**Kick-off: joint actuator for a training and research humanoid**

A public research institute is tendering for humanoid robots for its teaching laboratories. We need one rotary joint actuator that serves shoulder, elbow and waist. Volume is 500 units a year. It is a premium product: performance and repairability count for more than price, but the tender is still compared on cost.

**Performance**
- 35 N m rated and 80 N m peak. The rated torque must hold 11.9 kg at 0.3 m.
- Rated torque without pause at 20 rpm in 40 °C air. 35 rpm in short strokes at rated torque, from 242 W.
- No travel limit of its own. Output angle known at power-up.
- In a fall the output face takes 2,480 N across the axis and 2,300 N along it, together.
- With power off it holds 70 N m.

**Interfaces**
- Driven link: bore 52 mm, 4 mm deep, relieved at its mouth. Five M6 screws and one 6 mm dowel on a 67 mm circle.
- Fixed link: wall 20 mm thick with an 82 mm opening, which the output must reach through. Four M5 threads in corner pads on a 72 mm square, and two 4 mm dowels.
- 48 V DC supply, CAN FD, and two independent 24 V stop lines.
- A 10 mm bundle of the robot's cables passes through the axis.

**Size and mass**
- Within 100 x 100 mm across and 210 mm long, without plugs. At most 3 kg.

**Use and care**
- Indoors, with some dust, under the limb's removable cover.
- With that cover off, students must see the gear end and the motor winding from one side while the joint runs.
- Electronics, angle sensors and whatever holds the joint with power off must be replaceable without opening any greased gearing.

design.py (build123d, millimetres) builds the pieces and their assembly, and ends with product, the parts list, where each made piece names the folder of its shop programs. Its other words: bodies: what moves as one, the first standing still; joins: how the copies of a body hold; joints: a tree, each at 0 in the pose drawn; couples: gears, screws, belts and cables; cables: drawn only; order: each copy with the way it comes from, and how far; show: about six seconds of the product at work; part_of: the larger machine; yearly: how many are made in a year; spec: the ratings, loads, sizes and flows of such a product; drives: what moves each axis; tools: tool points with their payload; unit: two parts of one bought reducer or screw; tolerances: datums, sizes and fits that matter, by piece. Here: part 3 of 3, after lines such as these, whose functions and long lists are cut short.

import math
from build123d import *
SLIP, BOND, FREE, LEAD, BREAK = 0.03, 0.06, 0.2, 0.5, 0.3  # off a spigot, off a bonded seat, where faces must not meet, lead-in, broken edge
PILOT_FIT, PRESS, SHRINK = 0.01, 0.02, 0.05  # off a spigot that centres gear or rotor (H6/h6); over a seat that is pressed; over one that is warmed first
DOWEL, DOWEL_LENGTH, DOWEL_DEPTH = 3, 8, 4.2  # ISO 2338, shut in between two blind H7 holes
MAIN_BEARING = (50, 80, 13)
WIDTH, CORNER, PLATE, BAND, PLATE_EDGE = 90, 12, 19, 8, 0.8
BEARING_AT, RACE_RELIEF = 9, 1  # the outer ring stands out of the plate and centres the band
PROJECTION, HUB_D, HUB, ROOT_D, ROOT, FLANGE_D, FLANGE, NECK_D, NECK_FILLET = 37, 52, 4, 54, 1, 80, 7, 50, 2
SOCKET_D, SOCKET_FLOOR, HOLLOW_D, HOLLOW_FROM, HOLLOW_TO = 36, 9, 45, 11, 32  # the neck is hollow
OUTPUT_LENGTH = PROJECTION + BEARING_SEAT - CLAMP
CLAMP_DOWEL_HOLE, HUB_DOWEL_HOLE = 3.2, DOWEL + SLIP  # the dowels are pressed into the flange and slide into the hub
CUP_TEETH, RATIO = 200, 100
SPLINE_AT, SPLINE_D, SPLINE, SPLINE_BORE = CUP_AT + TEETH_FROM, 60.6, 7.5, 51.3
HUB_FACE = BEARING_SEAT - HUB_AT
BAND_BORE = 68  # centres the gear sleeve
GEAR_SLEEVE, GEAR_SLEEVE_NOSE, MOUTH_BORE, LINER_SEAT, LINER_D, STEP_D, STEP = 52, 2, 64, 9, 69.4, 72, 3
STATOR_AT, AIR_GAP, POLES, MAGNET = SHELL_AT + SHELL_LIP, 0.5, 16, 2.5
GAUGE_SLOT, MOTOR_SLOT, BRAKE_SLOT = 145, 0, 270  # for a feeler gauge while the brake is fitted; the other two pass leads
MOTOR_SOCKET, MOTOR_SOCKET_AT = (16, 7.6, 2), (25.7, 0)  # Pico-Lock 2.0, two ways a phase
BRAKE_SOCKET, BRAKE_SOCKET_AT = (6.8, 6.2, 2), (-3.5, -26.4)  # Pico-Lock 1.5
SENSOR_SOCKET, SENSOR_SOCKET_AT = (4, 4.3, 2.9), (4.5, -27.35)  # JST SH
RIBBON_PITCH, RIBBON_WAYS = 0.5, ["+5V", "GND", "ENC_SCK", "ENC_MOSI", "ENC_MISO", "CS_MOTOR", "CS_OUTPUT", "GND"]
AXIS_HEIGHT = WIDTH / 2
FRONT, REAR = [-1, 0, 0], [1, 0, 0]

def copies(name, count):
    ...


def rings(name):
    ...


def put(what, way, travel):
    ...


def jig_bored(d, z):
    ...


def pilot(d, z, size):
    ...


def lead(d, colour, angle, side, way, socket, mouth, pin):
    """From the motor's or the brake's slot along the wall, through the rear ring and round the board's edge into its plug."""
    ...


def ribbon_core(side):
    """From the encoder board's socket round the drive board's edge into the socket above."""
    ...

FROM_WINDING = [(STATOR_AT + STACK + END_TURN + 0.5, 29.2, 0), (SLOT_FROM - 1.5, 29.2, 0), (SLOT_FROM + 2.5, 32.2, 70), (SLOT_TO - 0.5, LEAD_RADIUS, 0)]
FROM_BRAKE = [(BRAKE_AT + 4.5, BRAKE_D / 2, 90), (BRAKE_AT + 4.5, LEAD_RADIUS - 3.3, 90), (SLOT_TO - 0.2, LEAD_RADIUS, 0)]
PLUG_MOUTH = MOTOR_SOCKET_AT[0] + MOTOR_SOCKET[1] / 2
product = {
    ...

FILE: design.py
    # The two dowels between flange and hub are jig-bored from the spigot; the pilots that centre the gear are finish-turned to IT6.
    "tolerances": {
        "Output flange": {"datums": [[SOCKET_D / 2 + 1, 0, OUTPUT_LENGTH], [SOCKET_D / 2, 0, OUTPUT_LENGTH - 2]], "features": jig_bored(DOWEL, OUTPUT_LENGTH - 2)},
        "Cup hub": {"datums": [[SOCKET_D / 2 + 1, 0, HUB_FACE], [(SOCKET_D - SLIP) / 2, 0, HUB_FACE - 2]], "features": jig_bored(HUB_DOWEL_HOLE, HUB_FACE + 2)},
        "Band": {"features": [pilot(BAND_BORE, BAND - 1, "H6")]},
        "Gear sleeve": {"features": [pilot(BAND_BORE - PILOT_FIT, -1, "h6"), pilot(STEP_D, GEAR_SLEEVE - 1, "H6")]},
        "Gear carrier": {"features": [pilot(STEP_D - PILOT_FIT, -1, "h6"), pilot(SPLINE_D, 1, "H6")]},
    },
    # The output turns without end: it has no stop, and no lead of the actuator crosses the joint.
    "joints": [
        {"name": "output", "type": "hinge", "on": "frame", "moves": "output", "at": [BEARING_AT + MAIN_BEARING[2] / 2, 0, AXIS_HEIGHT], "axis": REAR},
        {"name": "rotor", "type": "hinge", "on": "frame", "moves": "rotor", "at": [STATOR_AT, 0, AXIS_HEIGHT], "axis": REAR},
    ],
    "couples": [{"follows": "rotor", "drive": "output", "ratio": -RATIO, "between": ["Wave generator-1", "Flexspline-1"], "unit": True}],
    # Without pause, 35 N m at the rated 120 deg/s: 150 W in, 73 W out, 77 W of heat (gear and seals 44, motor 22, brake 7, boards 4).
    # Sleeves and plate lead it to an aluminium link at 0.8 K/W, and skin and opening give off 0.7 W/K: the gear stands 40 K over link and air, 80 C at 40 C, without the drum's guard, which slows the air.
    # 35 N m at the top speed of 210 deg/s takes 242 W and makes 114 W of heat; that is for strokes, and both thermistors cut the current back.
    "drives": [{"joint": "output", "by": ["Stator-1", "Rotor-1"], "rated": 35, "peak": 80, "speed": 210, "brake": True}],
    # The rated torque balances this payload at 0.3 m, without room for speeding up (8 kg leaves a third); the arm is the robot's, so it stands on the flange
    "tools": [{"on": "Output flange-1", "at": [-PROJECTION, 0, AXIS_HEIGHT], "payload_kg": 11.9}],

    # Rails: 48 V from the robot at the XT30, 3.1 A rated, 5 A at top speed and 10 A peak, through a 10 A fuse to ten 10 uF ceramics (32 uF at 48 V).
    # The robot precharges this rail and takes back the braking energy: the XT30 is not plugged live. 5 V 0.6 A from a 100 V LM5164; 3.3 V 0.3 A from an AP2112.
    # If the supply opens while the joint brakes, the controller shorts the winding at 58 V; an SMBJ54A holds the rest to 70 V, under the gate driver's 80.
    # Motor: 4.1 A rms rated, 8.9 A rms (12.6 A crest) peak; at top speed its EMF is 40.4 V crest between lines, and 35 N m needs 44.6 V of the 48.
    # DRV8353, six 100 V MOSFETs and three shunts with their own sense returns; six AWG 20 leads, two a phase, to the motor plug (9 A rms, 13 A crest a phase).
    # Brake: 48 V 0.15 A through two MOSFETs in series, one a stop channel; a Zener drops it fast, and the controller reads the coil back
    # and tries each MOSFET alone before it opens the brake; two AWG 26 leads to the brake plug.
    # Winding thermistor: 3.3 V divider into the STM32G431; two AWG 30 leads to the thermistor plug. A second thermistor sits by the bridge.
    # Stop: two 24 V channels at the stop socket; each shuts off the gate driver and the brake by an optocoupler.
    # The controller only listens to them, through 100 k: a pin that sticks high lifts a stopped channel to 0.3 V.
    # Bus: CAN FD, in and out at the two bus sockets; the last joint takes a terminating plug. The robot's own cables pass through the centre tube.
    "cables": [
        *[lead(1.3, colour, MOTOR_SLOT, 0.7 * pin, FROM_WINDING, MOTOR_SOCKET, PLUG_MOUTH, pin)
          for pin, colour in zip(range(5, -6, -2), ("red", "red", "white", "white", "black", "black"))],
        *[lead(0.8, "blue", BRAKE_SLOT, side, FROM_BRAKE, BRAKE_SOCKET, PLUG_MOUTH, BRAKE_SOCKET_AT[0] + pin) for side, pin in ((-3.2, -0.75), (-2, 0.75))],
        *[lead(0.6, "yellow", BRAKE_SLOT, side, FROM_WINDING, SENSOR_SOCKET, PLUG_MOUTH, SENSOR_SOCKET_AT[0] + pin) for side, pin in ((2.2, -0.5), (3.2, 0.5))],
        *[ribbon_core((way - (len(RIBBON_WAYS) - 1) / 2) * RIBBON_PITCH) for way in range(len(RIBBON_WAYS))],
    ],
    "order": [
        {"put": ["Band-1"]},
        {"group": "sleeve", "steps": [{"put": ["Gear sleeve-1"]}, put("Gear liner-1", REAR, 50), put("Spring pin-1", FRONT, 10), put("Spring pin-2", REAR, 10)]},
        put("@sleeve", REAR, 15), put(copies("Band screw", 12), FRONT, 25), put("Housing-1", REAR, 60), put(copies("Housing screw", 6), FRONT, 20),
        {"group": "flange", "steps": [
            {"put": ["Output flange-1"]}, put("Neck collar-1", REAR, 20), put(["Outer face ring-1", "Inner face ring-1"], FRONT, 10), put(copies("Hub dowel", 2), REAR, 10)]},
        {"group": "hub", "steps": [{"put": ["Cup hub-1"]}, put(rings("Main bearing"), FRONT, 25), put("Inner shim-1", FRONT, 12), put("Hub O-ring-1", FRONT, 10)]},
        {"group": "drum", "steps": [{"put": ["Cup drum-1"]}, put("Slinger ring-1", FRONT, 15)]},
        {"group": "output", "steps": [
            {"put": ["Front plate-1"]}, put("Dowel-1", REAR, 10), put("Retaining ring-1", FRONT, 10), put(copies("Retainer screw", 6), FRONT, 15), put("Neck seal-1", REAR, 25),
            put("@flange", FRONT, 25), put("Race clamp-1", REAR, 20), put("Outer shim-1", REAR, 15), put("@hub", REAR, 25), put(copies("Hub screw", 12), REAR, 55),
            put("@drum", REAR, 15), put("Flexspline-1", REAR, 30), put("Cup washer-1", REAR, 35), put(copies("Cup screw", 8), REAR, 50), put("Centre tube-1", REAR, 60)]},
        put("@output", FRONT, 135), put(copies("Plate screw", 8), REAR, 125), put([*rings("Steady bearing"), "Steady bearing balls-1"], REAR, 80),
        {"group": "spline", "steps": [{"put": ["Circular spline-1"]}, put("Toothed ring-1", FRONT, 10), put("Drum seal-1", FRONT, 10)]},
        # The circular spline slides freely over the round cup. Only then is the greased cam eased in from the rear, turned by its shaft,
        # which no brake holds yet; a cone on the tube's end leads the seal over it. The gear must turn evenly before the motor follows.
        put("@spline", REAR, 70),
        {"group": "rotor", "steps": [{"put": ["Rotor shaft-1"]}, put("Rotor-1", REAR, 40), put(rings("Rear bearing"), REAR, 25)]},
        # A tube backs the front bearing's inner ring through the empty seal seat while the shaft is pressed in.
        {"group": "input", "steps": [
            {"put": ["Gear carrier-1"]}, put("Motor sleeve-1", REAR, 10), put(copies("Face screw", 3), FRONT, 35), put(rings("Front bearing"), FRONT, 35),
            put("Circlip-1", FRONT, 30), put("@rotor", REAR, 55), put("Shaft sleeve-1", FRONT, 30), put("Shaft seal-1", FRONT, 30), put("Wave generator-1", FRONT, 25),
            put(copies("Cam screw", 6), FRONT, 25), put("Tube seal-1", FRONT, 10)]},
        put("@input", REAR, 80), put(copies("Spline screw", 16), REAR, 65),
        {"group": "stator", "steps": [{"put": ["Motor shell-1"]}, put(["Stator-1", "Stator winding-1"], REAR, 35)]},
        put("@stator", REAR, 50), put(copies("Shell screw", 2), [0, 0, 1], 20),
        {"group": "shield", "steps": [{"put": ["End shield-1"]}, put("Wave spring-1", FRONT, 10)]},
        put("@shield", REAR, 30), put(["Brake-1", "Brake disc-1"], REAR, 25), put(copies("Brake screw", 3), REAR, 30),
        {"group": "ring", "steps": [{"put": ["Rear ring-1"]}, put("Spring pin-3", FRONT, 10)]},
        put("@ring", REAR, 20), put(copies("Lead bush", 2), REAR, 12), put(copies("Tie screw", 7), REAR, 70), put(copies("Ring screw", 2), REAR, 20),
        put(copies("Shield screw", 4), REAR, 15),
        {"group": "motor encoder", "steps": [{"put": ["Motor encoder hub-1"]}, put("Motor encoder ring-1", REAR, 10)]},
        put("@motor encoder", REAR, 20),
        {"group": "output encoder", "steps": [{"put": ["Output encoder hub-1"]}, put("Output encoder ring-1", REAR, 20)]},
        put("@output encoder", REAR, 25), put("Set screw-1", [0, 0, 1], 45),
        {"group": "encoder board", "steps": [{"put": ["Encoder board-1"]}, put("Ribbon socket-2", REAR, 5)]},
        put("@encoder board", REAR, 20), put(copies("Encoder screw", 3), REAR, 20),
        {"group": "drive board", "steps": [{"put": ["Drive board-1"]}, put([
            *copies("Bridge transistor", 6), *copies("Bus socket", 2), "Power socket-1", "Stop socket-1", "Motor socket-1", "Brake socket-1", "Thermistor socket-1", "Ribbon socket-1"], REAR, 15)]},
        put("@drive board", REAR, 20), put(copies("Board screw", 4), REAR, 20),
        put("Motor plug-1", [0, 1, 0], 25), put(["Brake plug-1", "Thermistor plug-1"], [0, 0, -1], 12),
        {"group": "cap", "steps": [{"put": ["Rear cap-1"]}, put(rings("Tube bearing"), FRONT, 15), put("Thermal pad-1", FRONT, 15)]},
        put("@cap", REAR, 25), put(copies("Cap screw", 6), REAR, 25),
        put("Drum guard-1", [0, -1, 0], 40), put(copies("Guard screw", 3), REAR, 20),
    ],
    "show": [{"move": {"output": 60}, "seconds": 0.7}, {"move": {"output": -360}, "seconds": 3.2}, {"move": {"output": 0}, "seconds": 2.7}],
    "spec": {"grams": 2300, "volts": 48, "watts": 242, "mates": [["Output flange-1", "PCD 67"], ["Front plate-1", "holes 72"]],
             # Peak torque, 2.3 kN along the axis, and the force across the flange that tilts the main bearing by 120 N m
             "loads": [{"joint": "output", "newton_metres": 80},
                       *[{"on": "Output flange-1", "newtons": force, "way": way, "at": [HUB - PROJECTION, 0, AXIS_HEIGHT]} for force, way in ((2300, REAR), (2480, [0, 0, -1]))]]},
}
